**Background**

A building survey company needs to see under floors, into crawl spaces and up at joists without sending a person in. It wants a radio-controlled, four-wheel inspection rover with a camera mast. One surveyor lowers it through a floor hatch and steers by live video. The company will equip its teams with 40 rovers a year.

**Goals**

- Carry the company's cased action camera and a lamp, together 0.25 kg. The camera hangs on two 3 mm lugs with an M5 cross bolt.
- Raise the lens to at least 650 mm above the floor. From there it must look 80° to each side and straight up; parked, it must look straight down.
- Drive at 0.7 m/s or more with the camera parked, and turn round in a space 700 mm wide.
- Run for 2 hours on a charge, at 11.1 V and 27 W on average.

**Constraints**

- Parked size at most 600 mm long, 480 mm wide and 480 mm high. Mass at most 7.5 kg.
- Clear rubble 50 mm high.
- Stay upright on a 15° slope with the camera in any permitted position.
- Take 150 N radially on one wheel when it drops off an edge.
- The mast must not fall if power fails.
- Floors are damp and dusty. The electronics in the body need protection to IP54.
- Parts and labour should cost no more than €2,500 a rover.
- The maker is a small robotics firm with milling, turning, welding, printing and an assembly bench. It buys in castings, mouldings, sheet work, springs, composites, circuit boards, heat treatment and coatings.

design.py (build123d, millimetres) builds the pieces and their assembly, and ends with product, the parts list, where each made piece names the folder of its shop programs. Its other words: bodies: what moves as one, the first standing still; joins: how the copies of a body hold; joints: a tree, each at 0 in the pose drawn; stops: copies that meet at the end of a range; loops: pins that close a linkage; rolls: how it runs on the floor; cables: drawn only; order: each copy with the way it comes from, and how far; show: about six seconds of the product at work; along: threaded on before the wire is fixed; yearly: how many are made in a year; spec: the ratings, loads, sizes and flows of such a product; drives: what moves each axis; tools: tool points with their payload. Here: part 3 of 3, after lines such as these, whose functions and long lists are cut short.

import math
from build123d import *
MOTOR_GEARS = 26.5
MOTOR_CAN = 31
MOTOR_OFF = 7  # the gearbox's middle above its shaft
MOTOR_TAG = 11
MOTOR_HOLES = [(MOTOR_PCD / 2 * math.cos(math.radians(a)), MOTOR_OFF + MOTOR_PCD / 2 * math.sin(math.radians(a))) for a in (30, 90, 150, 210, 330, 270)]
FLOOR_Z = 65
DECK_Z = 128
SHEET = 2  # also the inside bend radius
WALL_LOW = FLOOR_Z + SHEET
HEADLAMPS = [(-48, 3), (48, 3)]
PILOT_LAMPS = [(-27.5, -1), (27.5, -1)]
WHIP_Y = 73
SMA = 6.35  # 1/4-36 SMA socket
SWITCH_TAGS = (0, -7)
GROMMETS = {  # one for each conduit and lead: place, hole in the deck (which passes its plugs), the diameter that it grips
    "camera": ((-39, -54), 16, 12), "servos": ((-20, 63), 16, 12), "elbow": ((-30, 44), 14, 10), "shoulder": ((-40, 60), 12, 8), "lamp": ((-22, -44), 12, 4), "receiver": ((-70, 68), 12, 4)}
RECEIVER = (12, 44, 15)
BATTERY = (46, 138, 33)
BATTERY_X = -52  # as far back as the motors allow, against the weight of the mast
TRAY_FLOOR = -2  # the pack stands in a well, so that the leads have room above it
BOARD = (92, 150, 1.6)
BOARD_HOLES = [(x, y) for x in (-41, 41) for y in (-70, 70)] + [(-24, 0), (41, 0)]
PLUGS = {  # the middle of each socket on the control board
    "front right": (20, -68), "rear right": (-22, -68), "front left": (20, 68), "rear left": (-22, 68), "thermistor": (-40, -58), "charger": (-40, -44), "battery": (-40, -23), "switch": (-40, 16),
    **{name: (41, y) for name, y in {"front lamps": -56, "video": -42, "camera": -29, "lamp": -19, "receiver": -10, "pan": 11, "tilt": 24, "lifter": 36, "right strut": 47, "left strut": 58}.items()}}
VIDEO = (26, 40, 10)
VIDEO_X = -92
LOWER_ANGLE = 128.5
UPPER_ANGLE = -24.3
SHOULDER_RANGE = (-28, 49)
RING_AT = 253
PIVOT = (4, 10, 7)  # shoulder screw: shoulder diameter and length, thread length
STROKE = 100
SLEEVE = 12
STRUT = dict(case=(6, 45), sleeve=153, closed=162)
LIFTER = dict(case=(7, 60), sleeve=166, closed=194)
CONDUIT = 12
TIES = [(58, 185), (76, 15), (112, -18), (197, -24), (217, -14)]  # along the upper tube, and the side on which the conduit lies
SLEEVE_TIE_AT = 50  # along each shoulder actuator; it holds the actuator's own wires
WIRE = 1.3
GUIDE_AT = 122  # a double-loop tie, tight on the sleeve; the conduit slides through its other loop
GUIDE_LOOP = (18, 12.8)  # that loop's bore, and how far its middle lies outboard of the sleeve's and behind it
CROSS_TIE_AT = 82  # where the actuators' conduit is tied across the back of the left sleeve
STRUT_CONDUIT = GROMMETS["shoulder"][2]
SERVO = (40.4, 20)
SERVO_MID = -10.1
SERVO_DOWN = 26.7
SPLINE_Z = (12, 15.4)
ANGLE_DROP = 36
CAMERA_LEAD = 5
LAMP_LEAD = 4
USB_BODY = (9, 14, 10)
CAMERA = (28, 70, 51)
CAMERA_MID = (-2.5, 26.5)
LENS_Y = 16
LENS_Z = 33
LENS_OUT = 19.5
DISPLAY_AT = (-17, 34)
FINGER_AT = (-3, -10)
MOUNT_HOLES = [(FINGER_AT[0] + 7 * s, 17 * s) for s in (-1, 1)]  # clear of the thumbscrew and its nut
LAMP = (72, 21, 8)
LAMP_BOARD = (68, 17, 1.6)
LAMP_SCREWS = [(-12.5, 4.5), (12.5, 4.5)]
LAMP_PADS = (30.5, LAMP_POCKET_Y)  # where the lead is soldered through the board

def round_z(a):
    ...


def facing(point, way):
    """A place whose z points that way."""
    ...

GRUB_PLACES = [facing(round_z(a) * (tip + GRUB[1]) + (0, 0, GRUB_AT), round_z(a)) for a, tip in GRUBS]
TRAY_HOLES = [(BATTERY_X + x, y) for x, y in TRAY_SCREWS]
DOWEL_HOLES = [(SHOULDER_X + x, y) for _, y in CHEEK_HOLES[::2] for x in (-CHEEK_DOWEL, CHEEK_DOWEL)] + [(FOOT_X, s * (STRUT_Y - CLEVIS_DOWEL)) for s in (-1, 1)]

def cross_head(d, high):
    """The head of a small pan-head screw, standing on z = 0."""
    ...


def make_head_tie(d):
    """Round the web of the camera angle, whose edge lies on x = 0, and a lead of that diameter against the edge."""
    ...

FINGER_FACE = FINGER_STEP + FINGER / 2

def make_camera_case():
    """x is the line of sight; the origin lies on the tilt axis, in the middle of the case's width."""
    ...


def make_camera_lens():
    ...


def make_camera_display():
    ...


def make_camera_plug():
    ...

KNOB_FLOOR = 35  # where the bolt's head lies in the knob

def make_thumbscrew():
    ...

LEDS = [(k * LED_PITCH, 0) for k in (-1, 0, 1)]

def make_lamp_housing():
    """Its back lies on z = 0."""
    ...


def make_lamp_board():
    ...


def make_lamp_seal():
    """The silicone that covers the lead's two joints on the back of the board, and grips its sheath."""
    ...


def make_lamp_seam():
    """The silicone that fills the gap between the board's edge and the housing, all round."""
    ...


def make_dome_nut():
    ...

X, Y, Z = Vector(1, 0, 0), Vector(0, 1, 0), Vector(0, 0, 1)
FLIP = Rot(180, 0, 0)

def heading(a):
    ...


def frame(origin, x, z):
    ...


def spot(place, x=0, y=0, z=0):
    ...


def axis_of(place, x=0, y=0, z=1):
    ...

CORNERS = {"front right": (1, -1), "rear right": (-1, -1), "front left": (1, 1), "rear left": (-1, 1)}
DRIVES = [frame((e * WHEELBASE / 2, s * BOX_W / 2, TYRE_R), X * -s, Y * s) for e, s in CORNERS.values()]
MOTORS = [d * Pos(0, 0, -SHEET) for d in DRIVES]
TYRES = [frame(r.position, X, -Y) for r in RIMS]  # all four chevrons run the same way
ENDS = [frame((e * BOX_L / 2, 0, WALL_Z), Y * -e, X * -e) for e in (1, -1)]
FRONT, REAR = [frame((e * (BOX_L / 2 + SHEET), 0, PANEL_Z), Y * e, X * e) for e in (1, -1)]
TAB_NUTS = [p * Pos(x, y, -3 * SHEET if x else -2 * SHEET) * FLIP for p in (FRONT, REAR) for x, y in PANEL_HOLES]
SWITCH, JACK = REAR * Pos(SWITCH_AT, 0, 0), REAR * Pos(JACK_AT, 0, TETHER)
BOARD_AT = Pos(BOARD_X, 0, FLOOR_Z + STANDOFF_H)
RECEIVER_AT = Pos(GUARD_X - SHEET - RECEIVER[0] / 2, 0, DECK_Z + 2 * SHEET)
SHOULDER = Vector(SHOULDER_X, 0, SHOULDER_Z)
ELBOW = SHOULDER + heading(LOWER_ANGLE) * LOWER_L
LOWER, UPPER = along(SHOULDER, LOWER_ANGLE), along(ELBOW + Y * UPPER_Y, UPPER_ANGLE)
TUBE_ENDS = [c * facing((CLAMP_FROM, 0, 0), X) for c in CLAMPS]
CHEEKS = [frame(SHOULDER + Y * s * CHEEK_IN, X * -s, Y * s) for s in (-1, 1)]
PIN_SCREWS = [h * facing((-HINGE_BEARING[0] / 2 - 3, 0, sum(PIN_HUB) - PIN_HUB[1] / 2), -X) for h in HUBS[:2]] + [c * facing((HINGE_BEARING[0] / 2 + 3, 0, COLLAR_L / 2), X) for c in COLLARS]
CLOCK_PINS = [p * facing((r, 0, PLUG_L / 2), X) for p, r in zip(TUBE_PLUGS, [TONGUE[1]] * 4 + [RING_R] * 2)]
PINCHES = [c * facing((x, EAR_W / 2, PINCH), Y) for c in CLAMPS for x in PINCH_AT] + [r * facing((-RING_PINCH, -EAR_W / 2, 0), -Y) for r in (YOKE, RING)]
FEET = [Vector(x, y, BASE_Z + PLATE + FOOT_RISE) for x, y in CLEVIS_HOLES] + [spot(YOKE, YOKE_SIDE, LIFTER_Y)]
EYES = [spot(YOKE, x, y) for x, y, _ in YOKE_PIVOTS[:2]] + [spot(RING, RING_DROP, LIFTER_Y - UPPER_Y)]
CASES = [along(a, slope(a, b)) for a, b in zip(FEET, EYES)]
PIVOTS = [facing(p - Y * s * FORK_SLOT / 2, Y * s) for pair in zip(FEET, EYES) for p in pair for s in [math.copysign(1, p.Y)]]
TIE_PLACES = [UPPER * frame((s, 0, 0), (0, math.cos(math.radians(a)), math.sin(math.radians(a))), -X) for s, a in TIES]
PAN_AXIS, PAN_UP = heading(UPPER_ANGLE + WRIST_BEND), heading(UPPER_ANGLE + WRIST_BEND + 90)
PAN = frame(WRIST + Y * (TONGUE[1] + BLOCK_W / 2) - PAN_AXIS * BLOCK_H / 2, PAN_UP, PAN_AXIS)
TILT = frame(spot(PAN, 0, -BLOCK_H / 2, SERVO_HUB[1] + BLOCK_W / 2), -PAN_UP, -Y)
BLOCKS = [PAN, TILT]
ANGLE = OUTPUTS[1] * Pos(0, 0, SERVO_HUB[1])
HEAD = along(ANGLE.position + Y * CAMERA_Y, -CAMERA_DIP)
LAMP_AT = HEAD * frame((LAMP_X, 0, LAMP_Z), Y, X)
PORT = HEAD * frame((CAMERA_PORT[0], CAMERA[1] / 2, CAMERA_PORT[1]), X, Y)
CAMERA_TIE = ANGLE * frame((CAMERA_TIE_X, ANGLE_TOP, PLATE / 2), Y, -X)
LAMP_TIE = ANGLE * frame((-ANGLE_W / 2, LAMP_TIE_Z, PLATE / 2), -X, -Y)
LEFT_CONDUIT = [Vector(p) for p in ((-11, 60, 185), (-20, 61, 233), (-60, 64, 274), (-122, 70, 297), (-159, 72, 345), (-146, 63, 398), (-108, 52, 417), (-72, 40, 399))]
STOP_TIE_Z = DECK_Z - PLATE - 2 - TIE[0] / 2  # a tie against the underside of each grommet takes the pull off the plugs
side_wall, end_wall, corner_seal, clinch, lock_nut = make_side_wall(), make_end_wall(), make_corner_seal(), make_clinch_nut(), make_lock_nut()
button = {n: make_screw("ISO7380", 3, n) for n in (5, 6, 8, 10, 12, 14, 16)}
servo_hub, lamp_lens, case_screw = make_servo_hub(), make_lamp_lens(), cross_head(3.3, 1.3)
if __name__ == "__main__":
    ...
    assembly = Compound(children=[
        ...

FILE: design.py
        *[HEAD * Pos(x, y, -ANGLE_DROP) * FLIP * lock_nut for x, y in MOUNT_HOLES],  # Mount nut
        HEAD * make_camera_case(),  # Camera-1
        HEAD * facing((LENS_OUT - 2, LENS_Y, LENS_Z), X) * make_camera_lens(),  # Camera lens-1
        HEAD * Pos(CAMERA_MID[0] + CAMERA[0] / 2 - 0.6, *DISPLAY_AT) * make_camera_display(),  # Camera display-1
        HEAD * frame((FINGER_AT[0], -FINGER_FACE, FINGER_AT[1]), X, -Y) * make_thumbscrew(),  # Thumbscrew-1
        HEAD * frame((FINGER_AT[0], -FINGER_FACE - KNOB_FLOOR, FINGER_AT[1]), X, -Y) * cross_head(8, 2.5),  # Thumbscrew head-1
        HEAD * frame((FINGER_AT[0], FINGER_FACE, FINGER_AT[1]), X, Y) * make_dome_nut(),  # Thumbscrew nut-1
        LAMP_AT * make_lamp_housing(),  # Lamp housing-1
        LAMP_AT * make_lamp_board(),  # Lamp board-1
        LAMP_AT * make_lamp_seam(),  # Lamp seam-1
        *[LAMP_AT * Pos(x, y, LAMP_BOARD[2]) * lamp_lens for x, y in LEDS],  # Lamp lens
        LAMP_AT * Pos(*LAMP_SCREWS[0], LAMP[2]) * button[16],  # Lamp front screw-1
        LAMP_AT * Pos(*LAMP_SCREWS[0], -SHEET) * FLIP * lock_nut,  # Lamp nut-1
        LAMP_AT * Pos(*LAMP_SCREWS[1], -SHEET) * FLIP * button[10],  # Lamp rear screw-1
        LAMP_AT * Pos(*LAMP_PADS) * FLIP * make_lamp_seal(),  # Lamp seal-1
        PORT * make_camera_plug(),  # Camera plug-1
        CAMERA_TIE * make_head_tie(CAMERA_LEAD),  # Camera tie-1
        LAMP_TIE * make_head_tie(LAMP_LEAD),  # Lamp tie-1
    ])


# ---------------------------------------------------------------- product
def copies(name, *numbers):
    return [f"{name}-{n}" for n in numbers]


def run(name, count, group=0):
    """The copies of one group, when each group has count of them."""
    return copies(name, *range(group * count + 1, (group + 1) * count + 1))


def made(name, material, finish):
    return {name: {"folder": name.lower().replace(" ", "_"), "material": material, "finish": finish}}


def standard(part, *names):
    return {name: {"bought": part, "finish": "stainless steel"} for name in names}


def unit(part, material, finish, grams, **more):
    return {"bought": part, "material": material, "finish": finish, "grams": grams, **more}


def thread(d, pitch, start, end, male=False, at=(0, 0)):
    return {"male": male, "d": d, "pitch": pitch, "from": [*at, start], "to": [*at, end]}


BAR, BENT = "aluminium 6061-T6", "aluminium 5052-H32"
BLACK = "#141414 paint"
GEARMOTOR = "gear motor 37D, 12 V, 100:1, 100 rpm, 1 N m, stall 3.3 N m"
STRUT_UNIT = "micro linear actuator 12 V, 210:1, 80 N at most, holds 45 N unpowered, 6.5 mm/s free, stroke 100, closed 162, 4 mm eyes, with position controller for servo pulses"
LIFTER_UNIT = "micro linear actuator 12 V, 150:1, 150 N at most, holds 100 N unpowered, 8 mm/s free, stroke 100, closed 194, 4 mm eyes, with position controller for servo pulses"
SERVO_UNIT = "digital servo 40 x 20, metal gears, 6 V, 180 deg, stall 2 N m at 2.5 A"
HEAD_BEARING_UNIT = "sealed ball bearing 6801-2RS, 12 x 21 x 5, stainless"
THUMBSCREW_UNIT = "action-camera thumbscrew M5"
CAMERA_UNIT = "action camera 5 V 3 W in its housing, with video output"
SWITCH_UNIT = "rectangular rocker switch 21 x 15, cut-out 19.2 x 13, 1-pole, 20 A 14 V, splash-proof"
PIECES = {
    **made("Floor", BENT, BLACK), **made("Side wall", BENT, BLACK), **made("End wall", BENT, BLACK), **made("Deck", BENT, BLACK), **made("Radio guard", BENT, BLACK),
    **made("Deck gasket", "foam", "black foam"), **made("Tray gasket", "foam", "black foam"), **made("Battery tray", "PA12", "black plastic"), **made("Control board", "FR4", "green plastic"),
    **made("Front plate", BENT, "aluminium"), **made("Rear plate", BENT, "aluminium"), **made("Backing plate", BAR, "aluminium"), **made("Base plate", BAR, "aluminium"),
    **made("Tyre insert", "foam", "grey foam"), **made("Hub cap", BAR, "#2a2d33 paint"), **made("Shoulder stop", BAR, "aluminium"),
    **made("Hex hub", BAR, BLACK), **made("Axle", "stainless steel 303", "stainless steel"), **made("Bearing housing", BAR, BLACK),
    **made("Cheek", BAR, "aluminium"), **made("Clevis", BAR, "aluminium"), **made("Tube clamp", BAR, "aluminium"), **made("Tube plug", BAR, "aluminium"),
    **made("Pin hub", BAR, "aluminium"), **made("Bearing hub", BAR, "aluminium"),
    **made("Pin collar", "stainless steel 303", "stainless steel"), **made("Elbow spacer", "stainless steel 303", "stainless steel"), **made("Bearing spacer", "stainless steel 303", "stainless steel"),
    **made("Yoke", BAR, "aluminium"), **made("Rod collar", BAR, "aluminium"),
    **made("Servo plate", BAR, "aluminium"), **made("Side plate", BAR, "aluminium"), **made("Bearing plate", BAR, "aluminium"), **made("Servo hub", BAR, "aluminium"),
    **made("Camera angle", BENT, "aluminium"), **made("Lamp bracket", BENT, "aluminium"), **made("Camera mount", "PA12", "black plastic"),
    **made("Lamp housing", BAR, "#333436 paint"), **made("Lamp board", "FR4", "white plastic"),
    **standard("CLINCH M3", "Floor nut", "Deck nut", "Plate nut", "Housing nut", "Tray nut"), **standard("STANDOFF M3x10", "Standoff"),
    **standard("ISO2338 3x8", "Base dowel"), **standard("ISO7380 M3x5", "Motor screw"), **standard("ISO7380 M3x6", "Floor screw", "Board screw"),
    **standard("ISO7380 M3x8", "Plate screw", "Cheek screw", "Servo plate screw", "Angle screw"),
    **standard("ISO7380 M3x10", "Deck screw", "Guard screw", "Bearing plate screw", "Pan screw", "Lamp rear screw", "Stop screw"), **standard("ISO7380 M3x12", "Wrist screw"),
    **standard("ISO7380 M3x14", "Mount screw"), **standard("ISO7380 M3x16", "Lamp front screw"), **standard("ISO7380 M4x8", "Clevis screw"), **standard("ISO7380 M4x16", "Base screw"),
    **standard("ISO4762 M3x6", "Spline screw"), **standard("ISO4762 M3x12", "Pinch screw"),

    **standard("ISO4762 M3x14", "Pin hub screw"), **standard("ISO4762 M3x30", "Bearing hub screw"), **standard("ISO4026 M3x3", "Pin set screw"),
    **standard("ISO10511 M3", "Guard nut", "Mount nut", "Lamp nut"), **standard("DIN1587 M5", "Thumbscrew nut"),
    **standard("BEARING 6900", "Wheel bearing inner", "Wheel bearing outer"), **standard("BEARING 686", "Hinge bearing inner", "Hinge bearing outer"),
    "Head bearing inner": unit(HEAD_BEARING_UNIT, "stainless steel", "stainless steel", 2.4), "Head bearing outer": unit(HEAD_BEARING_UNIT, "stainless steel", "stainless steel", 6.3),
    **standard("JACK 5.5x2.1", "Charging socket"),
    "Cap screw": {"bought": "ISO10642 M4x16", "finish": "blackened steel"}, "Housing screw": {"bought": "ISO4762 M3x10", "finish": "blackened steel"},
    "Axle set screw": {"bought": "ISO4026 M4x5", "finish": "blackened steel"}, "Port screw": {"bought": "ISO7380 M4x4", "finish": "blackened steel"},
    "Servo screw": unit("button head screw with collar ISO 7380-2 M3 x 6, stainless", "stainless steel", "stainless steel", 0.7, threads=[thread(3, 0.5, 0, -6, True)]),
    "Tray screw": unit("button head screw M3 x 8 with a captive 9 mm washer, stainless", "stainless steel", "stainless steel", 1, threads=[thread(3, 0.5, 0, -8, True)]),
    "Tyre": unit("monster-truck tyre 170 x 99, chevron tread, 3.8 inch bead", "rubber", "black rubber", 305),
    "Rim": unit("monster-truck rim 3.8 inch, six spokes, for a 17 mm hexagon", "pa6", "#101012 plastic", 86),
    "Shoulder pin": unit("hardened dowel pin 6 h6 x 60, martensitic stainless, 50 HRC", "stainless steel 420", "stainless steel", 13),
    "Elbow pin": unit("hardened dowel pin 6 h6 x 70, martensitic stainless, 50 HRC", "stainless steel 420", "stainless steel", 15),
    "Cross pin": unit("slotted spring pin ISO 8752 3 x 16, heavy duty, 6.32 kN", "spring steel", "oiled spring steel", 0.5, flexible=True),
    "Clamp pin": unit("slotted spring pin ISO 8752 2 x 5, stainless", "stainless spring steel 301", "stainless steel", 0.1, flexible=True),
    "Gearmotor": unit(GEARMOTOR, "steel", "zinc steel", 200, threads=[thread(3, 0.5, 0, -4, at=p) for p in MOTOR_HOLES]),
    "Gearmotor shaft": unit(GEARMOTOR, "steel", "steel", 7),
    "Circlip": unit("bore circlip DIN 472 22 x 1, groove 23 x 1.1", "spring steel", "blackened steel", 1.1, flexible=True),
    "Shaft seal": unit("rotary shaft seal 10 x 22 x 7, type A, nbr", "rubber", "black rubber", 4.6),
    "Headlamp": unit("panel LED lamp 8 mm in a chrome bezel, white, 12 V 20 mA", "brass", "chrome", 5, threads=[thread(8, 0.75, 0, -10, True)]),
    "Headlamp nut": unit("panel nut M8 x 0.75", "brass", "nickel", 0.6, threads=[thread(8, 0.75, 0, 2)]),
    "Pilot lamp": unit("panel LED lamp 6 mm in a chrome bezel, white, 12 V 10 mA", "brass", "chrome", 2.5, threads=[thread(6, 0.5, 0, -10, True)]),
    "Pilot lamp nut": unit("panel nut M6 x 0.5", "brass", "nickel", 0.4, threads=[thread(6, 0.5, 0, 2)]),
    "Main switch": unit(SWITCH_UNIT, "pa66", "black plastic", 3), "Switch rocker": unit(SWITCH_UNIT, "pa66", "black plastic", 1),
    "Charging socket nut": unit("panel nut M8 x 1", "brass", "nickel", 0.6, threads=[thread(8, 1, 0, 2)]),
    "Antenna socket": unit("SMA bulkhead socket with pigtail", "brass", "gold", 4, threads=[thread(SMA, 0.706, 0, 8, True)]),
    "Antenna nut": unit("SMA panel nut 1/4-36", "brass", "gold", 0.4, threads=[thread(SMA, 0.706, 0, 2)]),
    "Whip antenna": unit("hinged whip antenna 5.8 GHz, SMA", "tpe", "black plastic", 22, threads=[thread(SMA, 0.706, 3, 8.5)]),
    "Battery": unit("lithium polymer pack 3S, 11.1 V 6.2 Ah, with protection board, balancer and a 10k B3380 thermistor between its cells", "lithium cells", "blue plastic", 450),
    "Battery strap": unit("hook-and-loop strap 20 x 200", "fabric", "black fabric", 4, flexible=True),
    "Video transmitter": unit("video transmitter 5.8 GHz, 12 V 2 W, in a finned case", "aluminium", "aluminium", 22),
    "Receiver": unit("radio-control receiver 2.4 GHz, 8 channels, serial output, 5 V 0.3 W", "abs", "black plastic", 12),
    "Large grommet": unit("slit rubber grommet for a 16 mm hole, 16 x 11.5, 3 mm panel", "rubber", "black rubber", 1.1),
    "Medium grommet": unit("slit rubber grommet for a 14 mm hole, 14 x 9.5, 3 mm panel", "rubber", "black rubber", 0.9),
    "Small grommet": unit("slit rubber grommet for a 12 mm hole, 12 x 7.5, 3 mm panel", "rubber", "black rubber", 0.8),
    "Lead grommet": unit("slit rubber grommet for a 12 mm hole, 12 x 3.5, 3 mm panel", "rubber", "black rubber", 1.1),
    "Socket cap": unit("rubber dust plug for a 5.5 mm barrel socket, with tab, strap and 8 mm ring", "rubber", "black rubber", 0.6),
    "Vent": unit("self-adhesive vent membrane on a polyester carrier, 12 mm, watertight", "pet", "black plastic", 0.1),
    "Lamp seal": unit("silicone sealant, neutral cure, black", "silicone", "black rubber", 0.2),
    "Lamp seam": unit("flowable silicone sealant, neutral cure, black", "silicone", "black rubber", 0.06),
    "Camera plug": unit("right-angle mini USB plug of the camera's power and video lead", "tpe", "black plastic", 2),
    "Corner seal": unit("seam sealant, MS polymer, black", "rubber", "black rubber", 0.5),
    "Deck stop": unit("aluminium round spacer M3 x 2, plain, outside 6", "aluminium", "aluminium", 0.1),
    "Base spacer": unit("aluminium round spacer M4 x 6, plain, outside 8", "aluminium", "aluminium", 0.6),
    "Lower tube": unit("carbon fibre tube 16 x 14, cut to 283, with three 2 mm holes", "carbon fibre", "#1b1b1c plastic", 21),
    "Upper tube": unit("carbon fibre tube 16 x 14, cut to 326, with three 2 mm holes", "carbon fibre", "#1b1b1c plastic", 24),
    "Shoulder actuator motor": unit(STRUT_UNIT, "pa6, glass-filled", "black plastic", 26), "Shoulder actuator sleeve": unit(STRUT_UNIT, "aluminium", "aluminium", 18),
    "Shoulder actuator rod": unit(STRUT_UNIT, "aluminium", "aluminium", 12),
    "Elbow actuator motor": unit(LIFTER_UNIT, "pa6, glass-filled", "black plastic", 42), "Elbow actuator sleeve": unit(LIFTER_UNIT, "aluminium", "aluminium", 18),
    "Elbow actuator rod": unit(LIFTER_UNIT, "aluminium", "aluminium", 14),
    "Pivot screw": unit("shoulder screw 4 x 10, M3, stainless", "stainless steel", "stainless steel", 2.1, threads=[thread(3, 0.5, -1.5, -PIVOT[2], True)]),
    **{f"{name} tie": unit("cable tie 3.6 x 140, nylon, 180 N", "pa66", "black plastic", grams, flexible=True)
       for name, grams in (("Tube", 0.6), ("Sleeve", 0.4), ("Conduit", 0.4), ("Cross", 0.5), ("Medium stop", 0.3), ("Small stop", 0.3))},
    "Guide tie": unit("double-loop cable tie 3.6 x 200, nylon, 180 N", "pa66", "black plastic", 0.7, flexible=True),
    **{f"{name} tie": unit("cable tie 2.5 x 100, nylon, 80 N", "pa66", "black plastic", 0.1, flexible=True) for name in ("Camera", "Lamp", "Lead stop")},
    "Servo": unit(SERVO_UNIT, "pa6, glass-filled", "black plastic", 58.6), "Servo case screw": unit(SERVO_UNIT, "steel", "zinc steel", 0.06),
    "Servo output": unit(SERVO_UNIT, "brass", "brass", 1.2, threads=[thread(3, 0.5, SPLINE_Z[1], SPLINE_Z[1] - 5)]),
    "Camera": unit(CAMERA_UNIT, "pc", "#1e1e20 plastic", 146), "Camera lens": unit(CAMERA_UNIT, "glass", "#3c3c44 plastic", 4), "Camera display": unit(CAMERA_UNIT, "glass", "#9aa59a plastic", 1),
    "Thumbscrew": unit(THUMBSCREW_UNIT, "steel and pc", "black plastic", 9, threads=[thread(5, 0.8, -8, -21, True)]), "Thumbscrew head": unit(THUMBSCREW_UNIT, "stainless steel", "stainless steel", 1),
    "Lamp lens": unit("LED collimator lens 12 mm, 60 deg, polycarbonate", "pc", "clear", 0.5),
}

WHEELS = [f"{corner} wheel" for corner in CORNERS]
ACTUATORS = {"right strut": ("Shoulder actuator", 1, STRUT), "left strut": ("Shoulder actuator", 2, STRUT), "lifter": ("Elbow actuator", 1, LIFTER)}


def servo_block(k):
    return [f"{n}-{k + 1}" for n in ("Servo", "Servo plate", "Bearing plate", "Head bearing outer")] + run("Side plate", 2, k) + [c for n in ("Servo case screw", "Servo screw", "Servo plate screw", "Bearing plate screw") for c in run(n, 4, k)]


def servo_shaft(k):
    return [f"{n}-{k + 1}" for n in ("Servo output", "Servo hub", "Spline screw", "Head bearing inner")]


BODIES = {
    "frame": ["Floor-1"],
    **{w: [f"{n}-{k + 1}" for n in ("Gearmotor shaft", "Axle", "Hex hub", "Cross pin", "Rim", "Tyre", "Tyre insert", "Hub cap", "Cap screw")] + run("Wheel bearing inner", 2, k) + run("Axle set screw", 2, k)
       for k, w in enumerate(WHEELS)},
    "lower link": ["Lower tube-1", "Yoke-1", "Elbow spacer-1", "Bearing spacer-1", *run("Tube clamp", 2), *copies("Tube plug", 1, 2, 5), *copies("Clamp pin", 1, 2, 5), *copies("Pinch screw", 1, 2, 3, 4, 9), *run("Pin hub", 2), *run("Pin hub screw", 8),
                   *run("Hinge bearing inner", 4), "Shoulder pin-1", "Elbow pin-1", *run("Pin collar", 4), *run("Pin set screw", 6), *copies("Pivot screw", 2, 4, 5)],
    "upper link": ["Upper tube-1", "Rod collar-1", "Bearing hub-1", "Pivot screw-6", *run("Tube clamp", 2, 1), *copies("Tube plug", 3, 4, 6), *copies("Clamp pin", 3, 4, 6), *copies("Pinch screw", 5, 6, 7, 8, 10), *run("Bearing hub screw", 4),
                   *run("Hinge bearing outer", 2, 1), *run("Tube tie", len(TIES)), "Conduit tie-2", *run("Wrist screw", 4), *servo_block(0)],
    "pan block": servo_shaft(0) + run("Pan screw", 4) + servo_block(1),
    "camera head": servo_shaft(1) + run("Angle screw", 4) + run("Mount screw", 2) + run("Mount nut", 2) + run("Lamp lens", 3) + [f"{n}-1" for n in (
        "Camera angle", "Lamp bracket", "Camera mount", "Camera", "Camera lens", "Camera display", "Thumbscrew", "Thumbscrew nut", "Lamp housing", "Lamp board", "Lamp front screw", "Lamp nut", "Lamp rear screw",
        "Thumbscrew head", "Lamp seal", "Lamp seam", "Camera plug", "Camera tie", "Lamp tie")],
    **{name: [f"{piece} motor-{n}", f"{piece} sleeve-{n}"] + [f"Sleeve tie-{n}", f"Guide tie-{n}"] * (size is STRUT) + ["Cross tie-1", "Conduit tie-1"] * (name == "left strut") for name, (piece, n, size) in ACTUATORS.items()},
    **{f"{name} rod": [f"{piece} rod-{n}"] for name, (piece, n, _) in ACTUATORS.items()},
    "rocker": ["Switch rocker-1"],
}

LID_WALLS = ["Side wall-1"] * 3 + ["Side wall-2"] * 3 + ["End wall-1"] * 3 + ["End wall-2"] * 3
TAB_WALLS = [f"Side wall-{1 + (p.position.Y > 0)}" if abs(p.position.Y) > 1 else f"End wall-{1 + (p.position.X < 0)}" for p in TAB_NUTS]
CLINCHED = [(f"{name}-{k + 1}", wall) for name, walls in (("Floor nut", LID_WALLS), ("Deck nut", LID_WALLS), ("Plate nut", TAB_WALLS), ("Housing nut", ["Side wall-1"] * 4 + ["Side wall-2"] * 4),
                                                         ("Tray nut", ["Floor-1"] * len(TRAY_HOLES)), ("Standoff", ["Floor-1"] * len(BOARD_HOLES))) for k, wall in enumerate(walls)]
ALL_GROMMETS = [*run("Large grommet", 2), "Medium grommet-1", "Small grommet-1", *run("Lead grommet", 2)]
STOP_TIES = [*run("Conduit tie", 2, 1), "Medium stop tie-1", "Small stop tie-1", *run("Lead stop tie", 2)]
# Screws without a lock nut go in with medium thread locker, which also seals the threads that pass the box. Floor, bright plates and bearing
# housings are bedded on a film of non-setting sealant, and each conduit is stopped with it at its grommet. Neither is drawn
JOINS = [
    *[[nut, wall, "press"] for nut, wall in CLINCHED],
    *[[c, f"Axle-{k + 1}", "press"] for k in range(4) for c in run("Wheel bearing inner", 2, k)],
    *[join for k in range(1, 5) for join in ([f"Circlip-{k}", f"Bearing housing-{k}", "snap"], [f"Shaft seal-{k}", f"Bearing housing-{k}", "press"], [f"Cross pin-{k}", f"Hex hub-{k}", "press"],
                                               [f"Tyre-{k}", f"Rim-{k}", "glue"])],
    *[[c, "Base plate-1", "press"] for c in run("Base dowel", len(DOWEL_HOLES))],
    *[[f"Clamp pin-{k + 1}", clamp, "press"] for k, clamp in enumerate([*run("Tube clamp", 4), "Yoke-1", "Rod collar-1"])],
    *[[f"Deck stop-{k + 1}", wall, "glue"] for k, wall in enumerate(LID_WALLS)],  # so that they stay when the deck is lifted
    *[[f"Hinge bearing outer-{k + 1}", seat_of, "press"] for k, seat_of in enumerate(["Cheek-1", "Cheek-2", "Bearing hub-1", "Bearing hub-1"])],
    *[[f"Head bearing outer-{k}", f"Bearing plate-{k}", "press"] for k in (1, 2)],
    *[[f"{piece}-{k + 1}", tube, how] for k, tube in enumerate(["Lower tube-1"] * 2 + ["Upper tube-1"] * 2) for piece, how in (("Tube clamp", "clamp"), ("Tube plug", "glue"))],
    ["Tube plug-5", "Lower tube-1", "glue"], ["Tube plug-6", "Upper tube-1", "glue"],
    ["Yoke-1", "Lower tube-1", "clamp"], ["Rod collar-1", "Upper tube-1", "clamp"],
    ["Camera mount-1", "Camera-1", "clamp"],  # the thumbscrew squeezes the fingers
    ["Thumbscrew nut-1", "Camera mount-1", "press"], ["Camera plug-1", "Camera-1", "press"], ["Lamp seal-1", "Lamp board-1", "glue"],
    ["Camera tie-1", "Camera angle-1", "tie"], ["Lamp tie-1", "Camera angle-1", "tie"],  # they take the pull of the leads, ahead of plug and solder
    *[[c, "Upper tube-1", "tie"] for c in run("Tube tie", len(TIES))],  # each round the tube and a conduit
    *[[f"{tie} tie-{n}", f"Shoulder actuator sleeve-{n}", "tie"] for n in (1, 2) for tie in ("Sleeve", "Guide")], ["Cross tie-1", "Shoulder actuator sleeve-2", "tie"],
    *[[c, "Lamp housing-1", "glue"] for c in run("Lamp lens", 3)],  # with neutral silicone, which does not craze polycarbonate
    ["Lamp seam-1", "Lamp housing-1", "glue"], ["Lamp seam-1", "Lamp board-1", "glue"],
    *[[c, "Deck-1", "snap"] for c in ALL_GROMMETS],
    *[[f"Corner seal-{k + 1}", wall, "glue"] for k in range(4) for wall in (f"Side wall-{k // 2 + 1}", f"End wall-{k % 2 + 1}")],
    ["Backing plate-1", "Deck-1", "glue"],  # so that it stays when the mast's base is unscrewed
    ["Main switch-1", "Rear plate-1", "snap"], ["Vent-1", "Rear plate-1", "glue"], ["Tray gasket-1", "Battery tray-1", "glue"],
    ["Socket cap-1", "Charging socket-1", "press"],  # a soft plug that the fingers pull out for charging
    ["Battery strap-1", "Battery tray-1", "tie"], ["Battery strap-1", "Battery-1", "tie"],  # closed by hook and loop
    ["Receiver-1", "Radio guard-1", "glue"], ["Video transmitter-1", "Floor-1", "glue"],  # foam tape and thermal tape
]


def hinge(name, on, moves, at, way, **more):
    return {"name": name, "type": "hinge", "on": on, "moves": moves, "at": at, "axis": way, **more}


JOINTS = [
    *[hinge(w, "frame", w, t.position, Y) for w, t in zip(WHEELS, TYRES)],
    hinge("shoulder", "frame", "lower link", SHOULDER, Y, range=SHOULDER_RANGE),  # forward, the actuators' stroke ends; rearward, the lower clamp lands on its stop
    hinge("elbow", "lower link", "upper link", ELBOW, -Y, range=[-2, 81]),  # the whole stroke
    hinge("pan", "upper link", "pan block", PAN.position, PAN_AXIS, range=[-90, 90]),
    hinge("tilt", "pan block", "camera head", TILT.position, -Y, range=[-45, 135]),
    *[hinge(f"{name} foot", on, name, foot, Y, range=swing) for name, (on, swing), foot in zip(ACTUATORS, [("frame", [-34, 56])] * 2 + [("lower link", [-84, 3])], FEET)],
    *[{"name": f"{name} stroke", "type": "slide", "on": name, "moves": f"{name} rod", "at": foot, "axis": (eye - foot).normalized(),
       "range": [round(size["closed"] + out - (eye - foot).length, 1) for out in (0, STROKE)]} for (name, (_, _, size)), foot, eye in zip(ACTUATORS.items(), FEET, EYES)],
    hinge("main switch", "frame", "rocker", spot(SWITCH, z=1), Z, range=[0, 20], holds_by=["Main switch-1", "Switch rocker-1"]),
]


def put(names, way=Z, travel=30):
    return {"put": names if isinstance(names, list) else [names], "from": way, "travel": travel}


def group(name, first, *steps):
    return {"group": name, "steps": [{"put": first if isinstance(first, list) else [first]}, *steps]}


def rings(bearing, n):
    return [f"{bearing} bearing inner-{n}", f"{bearing} bearing outer-{n}"]


def clinching(wall):
    """Presses the nuts into a wall, each from the side on which its body lies."""
    ways = {"Floor nut": lambda n: Z, "Deck nut": lambda n: -Z, "Plate nut": lambda n: axis_of(TAB_NUTS[n - 1]), "Housing nut": lambda n: -axis_of(DRIVES[(n - 1) // 2])}
    return [put(nut, ways[nut.rpartition("-")[0]](int(nut.rpartition("-")[2])), 6) for nut, w in CLINCHED if w == wall]


def wheel_drive(k):
    """Both bearings are pressed on the axle, and slide into the housing with it. The cartridge goes on the gearbox's pilot whole, with the shaft's flat upward.
    The set screws ride in backed off; once the housing is tight they are drawn through its port, first the one on the flat and, a quarter turn on, the other."""
    n, out = k + 1, axis_of(DRIVES[k])
    return [put([f"Gearmotor-{n}", f"Gearmotor shaft-{n}"], -out, 40), put(run("Motor screw", 2, k), out),
            group(f"spindle {n}", f"Axle-{n}", put(rings("Wheel", 2 * k + 1), -out, 10), put(rings("Wheel", 2 * k + 2), out, 60),
                  *[put(screw, axis_of(DRIVES[k] * p), 10) for screw, p in zip(run("Axle set screw", 2, k), GRUB_PLACES)]),
            group(f"cartridge {n}", f"Bearing housing-{n}", put(f"@spindle {n}", out, 40), put(f"Circlip-{n}", out, 55), put(f"Shaft seal-{n}", out, 55), put(f"Hex hub-{n}", out, 45), put(f"Cross pin-{n}", Z, 25)),
            put(f"@cartridge {n}", out), put(run("Housing screw", 5, k), out, 50), put(f"Port screw-{n}", Z, 10)]


def wheel(k):
    n, out = k + 1, axis_of(DRIVES[k])
    return [group(f"wheel {n}", f"Tyre-{n}", put(f"Tyre insert-{n}", out, 110), put(f"Rim-{n}", out, 100)), put(f"@wheel {n}", out, 100), put(f"Hub cap-{n}", out, 40), put(f"Cap screw-{n}", out, 50)]


def pinning(k):
    """Plug, clamp and pin go together dry. A setting rod with a stop at the tube's end holds the plug, whose groove shows in the tube's hole; the pin places and squares the clamp, and traps the plug.
    Epoxy is then injected through the hollow pin: it fills the groove and spreads along both lands. The pinch screws are drawn once it has cured."""
    return put(f"Clamp pin-{k + 1}", axis_of(CLOCK_PINS[k]), 10)


def clamping(k):
    return [*[put(f"Tube {piece}-{k + 1}", -axis_of(TUBE_ENDS[k])) for piece in ("plug", "clamp")], pinning(k), put(run("Pinch screw", 2, k), axis_of(PINCHES[2 * k]), 15)]


def actuator(k, swing, way):
    """Its foot goes into the fork first; then the rod's eye is swung home."""
    piece, n, _ = list(ACTUATORS.values())[k]
    parts = [f"{piece} {part}-{n}" for part in ("motor", "sleeve", "rod")]
    return [{**put(parts, heading(way), 40), "turn": {"at": FEET[k], "axis": Y, "angle": swing}}, *[put(f"Pivot screw-{2 * k + j + 1}", axis_of(PIVOTS[2 * k + j]), 22) for j in (0, 1)]]


def block(k):
    """The servo is screwed tight to its plate on the bench."""
    n, up = k + 1, axis_of(BLOCKS[k])
    return [group(f"servo {n}", f"Servo plate-{n}", put([f"Servo-{n}", f"Servo output-{n}", *run("Servo case screw", 4, k)], up, 40), put(run("Servo screw", 4, k), up)),
            group(f"bearing plate {n}", f"Bearing plate-{n}", put(rings("Head", n), up, 12))]


def centring(k):
    """The servo goes in last: the hub in its bearing centres it, and its plate is then screwed on from behind."""
    up = axis_of(BLOCKS[k])
    return [put(f"@servo {k + 1}", -up, 20), put(f"Spline screw-{k + 1}", up, 45), put(run("Servo plate screw", 4, k), -up, 40)]


MAST = [
    group("lower link", "Lower tube-1", put("Tube plug-5", heading(LOWER_ANGLE), 80), put("Yoke-1", heading(LOWER_ANGLE), 80), pinning(4), put("Pinch screw-9", -Y, 15), *clamping(0), *clamping(1),
          put(run("Pin hub", 2), -Y), put(run("Pin hub screw", 8), -Y)),
    put("@lower link", Z, 40), put("Shoulder pin-1", -Y, 70), put("Pin set screw-1", axis_of(PIN_SCREWS[0]), 8), put("Pin collar-1", -Y, 15), put("Pin collar-2", Y, 15), put(copies("Pin set screw", 3, 4), Z, 10),
    *actuator(0, -10, 135), *actuator(1, -10, 135),
    put("Elbow pin-1", Y, 70), put("Pin collar-3", -Y, 15), put(copies("Pin set screw", 2, 5), heading(LOWER_ANGLE), 15), put("Elbow spacer-1", Y, 40),
    group("upper link", "Upper tube-1", put("Tube plug-6", heading(UPPER_ANGLE), 110), put("Rod collar-1", heading(UPPER_ANGLE), 110), pinning(5), put("Pinch screw-10", -Y, 15), *clamping(2), *clamping(3),
          group("bearing hub", "Bearing hub-1", put(rings("Hinge", 3), -Y, 12), put("Bearing spacer-1", Y, 22), put(rings("Hinge", 4), Y, 12)), put("@bearing hub", Y), put(run("Bearing hub screw", 4), Y, 40)),
    put("@upper link", Y, 60), put("Pin collar-4", Y, 15), put("Pin set screw-6", axis_of(PIN_SCREWS[5]), 15),
    *actuator(2, 10, -20),
    *block(0), *block(1),
    group("pan block", "@bearing plate 1", put(run("Side plate", 2), -PAN_AXIS), put(run("Bearing plate screw", 4), PAN_AXIS)), put("@pan block", Y, 40), put(run("Wrist screw", 4), -Y),
    group("pan hub", "Servo hub-1", put("Side plate-4", PAN_AXIS, 10), put(run("Pan screw", 4), -PAN_AXIS)), put("@pan hub", PAN_AXIS), *centring(0),
    group("tilt block", "@bearing plate 2", put("Side plate-3", Y), put(run("Bearing plate screw", 2, 2), -Y)), put("@tilt block", -Y), put(run("Bearing plate screw", 2, 3), -Y),
    put("Servo hub-2", -Y), *centring(1), put("Camera angle-1", -Y, 10), put(run("Angle screw", 4), -Y, 15),
    group("lamp", "Lamp housing-1", put(run("Lamp lens", 3), axis_of(LAMP_AT), 12), put("Lamp board-1", -axis_of(LAMP_AT), 12), {"put": ["Lamp seam-1"], "in_place": "poured"}, put("Lamp bracket-1", -axis_of(LAMP_AT), 12),
          put("Lamp rear screw-1", -axis_of(LAMP_AT), 15), put("Lamp front screw-1", axis_of(LAMP_AT), 20), put("Lamp nut-1", -axis_of(LAMP_AT), 10), {"put": ["Lamp seal-1"], "in_place": "poured"}),
    group("mount", "Camera mount-1", put("Thumbscrew nut-1", Y, 10)),
    put("@lamp", axis_of(HEAD)), put("@mount", axis_of(HEAD)), put(run("Mount screw", 2), axis_of(HEAD)), put(run("Mount nut", 2), -axis_of(HEAD), 8),
    put(["Camera-1", "Camera lens-1", "Camera display-1"], axis_of(HEAD)), put(["Thumbscrew-1", "Thumbscrew head-1"], -Y), put("Camera plug-1", Y, 8),
    {"put": run("Tube tie", len(TIES)) + run("Sleeve tie", 2) + run("Guide tie", 2) + run("Conduit tie", 2) + ["Cross tie-1", "Camera tie-1", "Lamp tie-1"], "in_place": "tied"},
]

ORDER = [
    {"put": ["Floor-1"]}, put(run("Standoff", len(BOARD_HOLES)), -Z, 15), put(run("Tray nut", len(TRAY_HOLES)), Z, 6),
    *[step for s in (0, 1) for step in (group(f"side {s + 1}", f"Side wall-{s + 1}", *clinching(f"Side wall-{s + 1}"), *wheel_drive(2 * s), *wheel_drive(2 * s + 1)), put(f"@side {s + 1}", Z, 70))],
    *[step for e in (0, 1) for step in (group(f"end {e + 1}", f"End wall-{e + 1}", *clinching(f"End wall-{e + 1}")), put(f"@end {e + 1}", -axis_of(ENDS[e]), 40))],
    put(run("Floor screw", 12), -Z, 15), {"put": run("Corner seal", 4), "in_place": "poured"},
    group("front", "Front plate-1", put(run("Headlamp", 2) + run("Pilot lamp", 2), X), put(run("Headlamp nut", 2) + run("Pilot lamp nut", 2), -X)), put("@front", X), put(run("Plate screw", 6), X, 15),
    group("rear", "Rear plate-1", put(["Main switch-1", "Switch rocker-1"], -X), group("jack", "Charging socket-1", put("Socket cap-1", -X, 10)), put("@jack", -X), put("Charging socket nut-1", X), put("Vent-1", X, 5),
          put("Antenna socket-1", X), put("Antenna nut-1", -X)),
    put("@rear", -X), put(run("Plate screw", 6, 1), -X, 15),
    put("Video transmitter-1", Z, 70), put("Control board-1", Z, 60), put(run("Board screw", len(BOARD_HOLES)), Z, 60),
    group("base", "Base plate-1", put(run("Base dowel", len(DOWEL_HOLES)), Z, 12), put("Shoulder stop-1"), put("Stop screw-1", -Z, 15),
          *[step for k in (0, 1) for step in (group(f"cheek {k + 1}", f"Cheek-{k + 1}", put(rings("Hinge", k + 1), axis_of(CHEEKS[k]), 12)), put(f"@cheek {k + 1}"))],
          put(run("Cheek screw", 4), -Z, 15), put(run("Clevis", 2)), put(run("Clevis screw", 2), -Z, 15)),
    # The mast is built and wired on the deck. The finished plugs pass the bare holes, and the slit grommets then close round the leads.
    # The deck lies level to the left of the board while they are plugged in, on blocks or on the left tyres; their loops are laid over the board as it goes on.
    group("deck", "Deck-1", put("Backing plate-1", -Z), put(run("Base spacer", 5)), put("@base"), put(run("Base screw", 5)),
          put("Radio guard-1"), put(run("Guard screw", 2)), put(run("Guard nut", 2), -Z, 12), put("Receiver-1", -X), *MAST, put(ALL_GROMMETS, Z, 12), {"put": STOP_TIES, "in_place": "tied"}),
    put("Deck gasket-1"), put(run("Deck stop", 12), Z, 8), put("@deck"), put(run("Deck screw", 6), Z, 15),
    *[{"put": run("Deck screw", 3, k), "path": [Z * 15, X * e * 30]} for k, e in ((2, 1), (3, -1))], put("Whip antenna-1", -X, 15),
    group("tray", "Battery tray-1", put("Tray gasket-1"), put("Battery-1"), {"put": ["Battery strap-1"], "in_place": "tied"}), put("@tray", -Z, 40), put(run("Tray screw", len(TRAY_HOLES)), -Z, 15),
    *[step for k in range(4) for step in wheel(k)],
]


def lead(d, finish, *route):
    """A cable through points, or through places along their z; the name of a body says what carries those after it."""
    carriers, points, given, body = [], [], [], "frame"
    for step in route:
        if isinstance(step, str):
            body = step
        else:
            carriers.append(body)
            points.append(step.position if isinstance(step, Location) else Vector(step))
            given.append(axis_of(step) if isinstance(step, Location) else None)
    ways = [(b - a).normalized() for a, b in zip(points, points[1:])]
    return {"d": d, "finish": finish, "through": [[c, p, (a + b).normalized() if way is None else way] for c, p, way, a, b in zip(carriers, points, given, ways[:1] + ways, ways + ways[-1:])]}


def plug_in(name, aside=0, rise=14):
    """A lead's first two points: in its plug on the control board, and straight above it."""
    x, y = PLUGS[name]
    start = spot(BOARD_AT, x, y, BOARD[2] + 1) + (X if name in CORNERS else Y) * aside
    return start, start + Z * rise


def pair(d, name, route, ends, aside=0, pitch=4):
    """A red and a black wire from one plug along one route, each to its own last points."""
    return [lead(d, colour, *plug_in(name, aside + s * pitch / 2, 12 + 2 * d), *[Vector(p) + Z * s * 0.6 * d for p in route], *end) for s, colour, end in zip((1, -1), (RED, DARK), ends)]


def ribbon(colours, *route):
    """Three thin wires side by side."""
    return [lead(WIRE, colour, *[p if isinstance(p, str) else Vector(p) + Y * WIRE * (k - 1) for p in route]) for k, colour in enumerate(colours)]


def service_loop(name, d):
    """A deck lead rises from its socket to its own level, and lies across the board and back in a U."""
    (z, out, back, turn), start, r = SERVICE_LOOPS[name], plug_in(name)[0], BEND * d
    way, half = Y * math.copysign(1, turn - start.Y), (out - back) / 2
    return [start, facing((start.X, start.Y, z - r), Z), facing((start.X - r, start.Y, z), -X), facing(Vector(out, start.Y, z) + way * (start.X - r - out), way),
            facing((out, turn, z), way), facing(Vector(back + half, turn, z) + way * half, -X), facing((back, turn, z), -way), facing((back, 0, z), -way)]


def rise_to(entry, d, way, aside=0):
    """A quarter bend from that level direction up to a grommet."""
    end = ENTRIES[entry] + round_z(way + 90) * aside
    return facing(end - (round_z(way) + Z) * BEND * d, round_z(way)), facing(end, Z)


def lamp_pins(place, side):
    """The solder pins of a panel lamp, reached from that side."""
    return [[p + Y * side * 10 - X * 2, p] for s in (1, -1) for p in [spot(FRONT, place[0], place[1] + s * 1.3, -12.5)]]


RED, DARK, WHITE, YELLOW, SHEATH = "red plastic", "black plastic", "white plastic", "yellow plastic", "black rubber"
BEND = 3.8  # a lead's radius of bend, in diameters
SERVICE_LOOPS = {  # level, x of the way out and of the way back, y of the turn
    "pan": (95, 48, 14, -64), "tilt": (95, 44.5, 17.5, -64), "lifter": (99, 49, 3, -42), "right strut": (99, 45, 7, -42), "left strut": (99, 41, 11, -42),
    "lamp": (109, 43, 3, 42), "camera": (109, 38.5, 7.5, 42), "receiver": (115, 43, 7, -52)}
ENTRIES = {name: Vector(*at, STOP_TIE_Z - 6) for name, (at, _, _) in GROMMETS.items()}
RISERS = {name: [Pos(p.X, p.Y, z) for z in (p.Z, STOP_TIE_Z, DECK_Z + 6)] for name, p in ENTRIES.items()}  # straight through stop ties and grommets
GUIDES = [c * Pos(GUIDE_AT, s * GUIDE_LOOP[1], GUIDE_LOOP[1]) for c, s in zip(CASES, (-1, 1))]
CROSSING = CASES[1] * facing((CROSS_TIE_AT, 0, (SLEEVE + STRUT_CONDUIT) / 2), -Y)
CAMERA_SPLIT, SERVO_SPLIT = Vector(-28, 3, 352), Vector(164, 56, 263)
TIED = [spot(p, 15.3, 1) for p in TIE_PLACES[1:]]
SERVO_TAILS = [(spot(b, SERVO[0] / 2 + SERVO_MID + 6, 0, 4 - SERVO_DOWN), spot(b, SERVO[0] / 2 + SERVO_MID, 0, 4 - SERVO_DOWN)) for b in BLOCKS]

# Battery rail: 3S pack, 11.1 V, 20 A fuse, then the main switch, which cuts every drive.
#   Gearmotors: one DRV8871 each, limited to 3.2 A, on a pair of 0.75 mm2 wires and a VH plug.
#   Charger: the socket takes a 19 V 2 A adapter; a blocking diode keeps its pin dead, and an LT3652 charges the pack at 1.5 A to 12.6 V, under a timer. Without the adapter it is shut down.
#     The pack's own thermistor reaches it on a pair of thin wires and an EH plug.
# Auxiliary rail, on PH plugs: 11.1 V behind a 2 A self-resetting fuse, which guards the thin leads.
#   Each actuator has its own driver, and its own socket, pulse and current shunt on the board. Shoulder: 0.25 A each at stall, in the thin conduit. Elbow: 0.65 A, in its own conduit.
#   Video transmitter (0.2 A, filtered); front lamps (0.06 A, on a MOSFET of their own).
# Servo rails, on XH plugs: a TPS5430 each for pan and tilt, 6 V, 3 A, against 2.5 A at stall; 0.34 mm2 leads, with the pulses from the controller, through the left conduit.
# Logic rail, on ZH plugs: TPS5430, 5 V, 1.5 A: controller, receiver (serial lead), lamp bar (0.65 A, 250 lm, its own MOSFET and lead) and camera (right conduit; its video returns to the transmitter).
#   The controller hangs on this rail by a diode, so that USB feeds nothing else, and hears the receiver through a buffer that is off while a program is loaded.
# Servos and actuators keep their own short leads, which plug into the harness inside the conduits' mouths.
# The controller's program is no part of this design. It sets the mast's pose, and must keep to these limits:
#   Speed: 0.8 m/s with the shoulder at 0 or behind, falling to 0.3 m/s at 20 and beyond; even a dead stop then doesn't tip the rover. Every change of speed is a ramp of 0.4 s,
#     also the stop that begins 0.1 s after the last good radio frame.
#   Pose: ahead of shoulder 35 the elbow stays above 12, so that the head clears the floor; behind -20 it stays under 45, so that a shoulder actuator holds 30 N at most. The shoulder halts 1 short of its stop.
#   Shoulder actuators: their pulses are trimmed against each other until both draw the same current. Any actuator that draws its stall current for 0.5 s loses its pulses, and its twin with it.
#   Service: it turns the receiver's buffer on only if no USB host greets it after reset, and keeps its other outputs low while the battery's volts read 0.
CABLES = [
    # the right guide keeps the camera's conduit inboard of the whip when the mast folds back
    lead(CONDUIT, DARK, *RISERS["camera"], (-38, -57, 202), "right strut", GUIDES[0] * facing((0, -2.3, -0.5), X), "lower link", (-119, -35, 319), (-154, -61, 362), (-151, -69, 391),
         "upper link", (-135, -63, 412), (-116, -45, 419), (-94, -4, 402), spot(TIE_PLACES[0], 15), CAMERA_SPLIT),
    lead(CONDUIT, DARK, *RISERS["servos"], LEFT_CONDUIT[0], "left strut", LEFT_CONDUIT[1], "lower link", *LEFT_CONDUIT[2:6], "upper link", *LEFT_CONDUIT[6:],
         *TIED[:2], spot(UPPER, 155, 12, -12), *TIED[2:], spot(UPPER, RING_AT + 4, 35, -5), SERVO_SPLIT),
    lead(10, DARK, *RISERS["elbow"], (-18, 49, 175), "left strut", (-21, 49, 216), spot(GUIDES[1]), "lower link", (-100, 21, 262), (-123, 25, 280), (-135, 56, 315), "lifter", (-109, 68, 341), spot(CASES[2], 28, 12, 7)),
    # the shoulder actuators' conduit is tied at the deck and at the left sleeve, and its bow between them is the slack for the whole forward stroke
    lead(STRUT_CONDUIT, DARK, *RISERS["shoulder"], (-40, 65, 149), "left strut", (-52, 104, 182), (-54, 103, 207), (-47, 84, 222), *[CROSSING * Pos(0, 0, k) for k in (-8, 0, 50)]),
    # camera and lamp leads arch freely for the whole of pan and tilt, and are tied to the camera angle
    lead(CAMERA_LEAD, SHEATH, "upper link", CAMERA_SPLIT, (12, -8, 335), (55, -6, 323), (98, -12, 317), (135, -52, 321), (172, -84, 327), (208, -78, 329), "pan block", (236, -45, 325), "camera head", (259, -4, 313),
         CAMERA_TIE * Pos(CAMERA_LEAD / 2, 0) * FLIP, PORT * facing((0, USB_BODY[1] / 2, 7), -Y)),
    lead(LAMP_LEAD, SHEATH, *service_loop("lamp", LAMP_LEAD), (-1, -18, 105), *rise_to("lamp", LAMP_LEAD, 215), *RISERS["lamp"][1:], (-21, -44, 194),
         "right strut", (-31, -40, 218), GUIDES[0] * facing((0, 6.2, 1.7), X), "lower link", (-91, -36, 272), (-137, -25, 319), (-172, 38, 362), (-159, 65, 404), "upper link", (-117, 47, 424),
         (-72, 28, 398), *[spot(p, 9, -5.8) for p in TIE_PLACES[1:]], (104, 31, 317), (135, 44, 344), (189, 62, 366), (232, 52, 356), "pan block", (257, 42, 332), "camera head", (263, 27, 306),
         LAMP_TIE * Pos(LAMP_LEAD / 2, 0), ANGLE * facing((-16, -25, 9), (1.4, -1, 1.4)), *[LAMP_AT * Pos(*LAMP_PADS, z) for z in (-10, 0)]),
    *ribbon((DARK, RED, YELLOW), "upper link", SERVO_SPLIT, (169, 52, 261), *SERVO_TAILS[0]),
    *ribbon((DARK, RED, YELLOW), "upper link", SERVO_SPLIT, (180, 76, 252), (196, 104, 243), "pan block", (226, 116, 240), (254, 104, 240), (262, 88, 245), *SERVO_TAILS[1]),
    *[wire for name, c, s in zip(ACTUATORS, CASES, (-1, 1)) for wire in ribbon((DARK, RED, WHITE), name, *[spot(c, x, -y * s, z) for x, y, z in (
        (CROSS_TIE_AT, 16, 10), (81, 14, -4), (73, 6, -13), (62, 1, -9), *[(SLEEVE_TIE_AT + k, 0, -(SLEEVE + WIRE) / 2) for k in (4, -1.5)], (43, 0, -9), (35, 0, -12), (20, 0, -12), (10, 0, -7.5))])],
    *[lead(0.8, DARK, spot(RECEIVER_AT, -RECEIVER[0] / 2, y, 5), (-178, y, z - 12), (x, y, z)) for x, y, z in ((-208, -18, 148), (-222, 18, 152))],  # aerials
    # inside the box; each of the deck's leads has a service loop, and the pack's leads follow it out of the hatch to plugs in line
    lead(4, SHEATH, *service_loop("receiver", 4), (-2, 18, 113), (-23, 27, 107), (-60, 35, 99), *rise_to("receiver", 4, 90), *RISERS["receiver"][1:], (-76, 67, 146), (-92, 57, 151),
         *[RECEIVER_AT * facing((0, RECEIVER[1] / 2 + k, 8), -Y) for k in (3, 0)]),
    *[lead(3, SHEATH, *service_loop(name, 3), *tail, *rise_to(entry, 3, way, aside)) for name, tail, entry, way, aside in (
        ("camera", [(1, -35, 106), (-13, -50, 103)], "camera", 180, 0), ("pan", [(11, 43, 98)], "servos", 160, 1.7), ("tilt", [(14, 46, 98)], "servos", 160, -1.7),
        ("lifter", [(-4, 27, 101)], "elbow", 160, 0), ("right strut", [(-3, 32, 101), (-25, 51, 103)], "shoulder", 155, 1.6), ("left strut", [(1, 32, 101), (-14, 48, 102)], "shoulder", 155, -1.6))],
    lead(3, SHEATH, *plug_in("video"), (60, -35, 103), (10, -10, 103), (-44, -12, 105), (-80, -17, 101), (VIDEO_X, -16, 90), (VIDEO_X, -16, WALL_LOW + VIDEO[2] - 1.5)),
    lead(1.8, SHEATH, spot(REAR, WHIP_Y - 2.5, 0, -7), (-124, -56, 89), (-120, -36, 79), (-114, -18, 74), (VIDEO_X - VIDEO[0] / 2, -13, 73)),

    *[wire for (name, (e, s)), m in zip(CORNERS.items(), MOTORS) for wire in pair(1.6, name, [(58, s * 54, 110), (68, s * 32, 112)] if e > 0 else [(-2, s * 50, 110), (-24, s * 33, 113), (-72, s * 30, 110)], [
        [tag + Vector(-6 * e, -4 * s, 12), tag] for x in (-MOTOR_TAG, MOTOR_TAG) for tag in [spot(m, x, MOTOR_OFF + 1.5, -MOTOR_GEARS - MOTOR_CAN - 4)]])],
    *pair(3, "battery", [(-20, -20, 113), (-34, 4, 116), (-54, 12, 116), (-64, -10, 115)], [[(x, -42, 112), (x, -54, 105), (x, -57, FLOOR_Z + TRAY_FLOOR + BATTERY[2])] for x in (BATTERY_X - 4, BATTERY_X - 12)], pitch=7.2),
    *pair(1, "thermistor", [(-18, -73, 101), (-44, -84, 103), (-69, -74, 103), (-73, -52, 103), (-63, -39, 103)],
          [[(x, -41, 103), (x, -47, FLOOR_Z + TRAY_FLOOR + BATTERY[2])] for x in (BATTERY_X + 4, BATTERY_X + 2)], -2.5, 2.5),
    *pair(3, "switch", [(-24, 12, 108), (-75, -12, 106)], [[spot(SWITCH, x, 0, -32), spot(SWITCH, x, 0, -20)] for x in SWITCH_TAGS], pitch=5),
    *pair(1.6, "charger", [(-17, -31, 95), (-30, -20, 100), (-52, -4, 101), (-84, 18, 103)], [[spot(JACK, x, 0, -24), spot(JACK, x, 0, -13)] for x in (-2, 2)], pitch=4),
    *[wire for s, pilot in zip((-1, 1), PILOT_LAMPS) for wire in pair(1.2, "front lamps", [(76, -40 + 2 * s, 99), (82, -20 + 2 * s, 101), (96, 10 * s, 102)], lamp_pins(pilot, -s), 2 * s, 2)],
    *[lead(1.2, colour, a[1], *b) for s, pilot, lamp in zip((-1, 1), PILOT_LAMPS, HEADLAMPS) for colour, a, b in zip((RED, DARK), lamp_pins(pilot, s), lamp_pins(lamp, -s))],
]

product = {
    "name": "Four-wheel inspection rover with camera mast",
    "yearly": 40,
    "pieces": PIECES,
    "bodies": BODIES,
    "joins": JOINS,
    "joints": JOINTS,
    "stops": [{"joint": "shoulder", "at": SHOULDER_RANGE[0], "between": ["Tube clamp-1", "Shoulder stop-1"]}],
    "loops": [{"between": [f"{name} rod", link], "at": eye, "axis": Y} for name, link, eye in zip(ACTUATORS, ("lower link", "lower link", "upper link"), EYES)],
    "rolls": {"along": X, "wheels": [[w, f"Tyre-{k + 1}"] for k, w in enumerate(WHEELS)]},
    "drives": [
        *[{"joint": w, "by": [f"Gearmotor-{k + 1}", f"Gearmotor shaft-{k + 1}"], "rated": 1, "peak": 1.8, "speed": 550} for k, w in enumerate(WHEELS)],  # at 11.1 V and the drivers' 3.2 A
        # The actuators have no brake: unpowered, their gears and screws hold the mast. Torques are those on the shortest lever; the shoulder has two actuators, of which one is named
        {"joint": "shoulder", "by": ["Shoulder actuator sleeve-1", "Shoulder actuator rod-1"], "rated": 3.1, "peak": 4.2, "speed": 5},  # 2 x 60 N and 2 x 80 N on 26; leaning forward, the lever is twice that
        {"joint": "elbow", "by": ["Elbow actuator sleeve-1", "Elbow actuator rod-1"], "rated": 5.1, "peak": 7.5, "speed": 5},  # 100 N and 150 N on 51
        *[{"joint": j, "by": [f"Servo-{k + 1}", f"Servo output-{k + 1}"], "rated": 0.7, "peak": 2, "speed": 300} for k, j in enumerate(("pan", "tilt"))]],
    "tools": [{"on": "Camera-1", "at": spot(HEAD, LENS_OUT, LENS_Y, LENS_Z), "payload_kg": 0.25}],
    "cables": CABLES,
    "order": ORDER,
    "show": [{"move": {"roll": 250, "tilt": 80}, "seconds": 1.3}, {"light": True, "seconds": 0.3}, {"move": {"shoulder": 14, "elbow": 78, "tilt": 20}, "seconds": 1.8},
             {"move": {"pan": 60}, "seconds": 0.7}, {"move": {"pan": -60, "tilt": 45}, "seconds": 1}, {"move": {"shoulder": -25, "elbow": 2, "pan": 0, "tilt": 57, "roll": 0}, "seconds": 1.8}],
    "spec": {"size": [500, 410, None], "grams": 6100, "volts": 11.1, "watts": 27, "run_hours": 2},
}
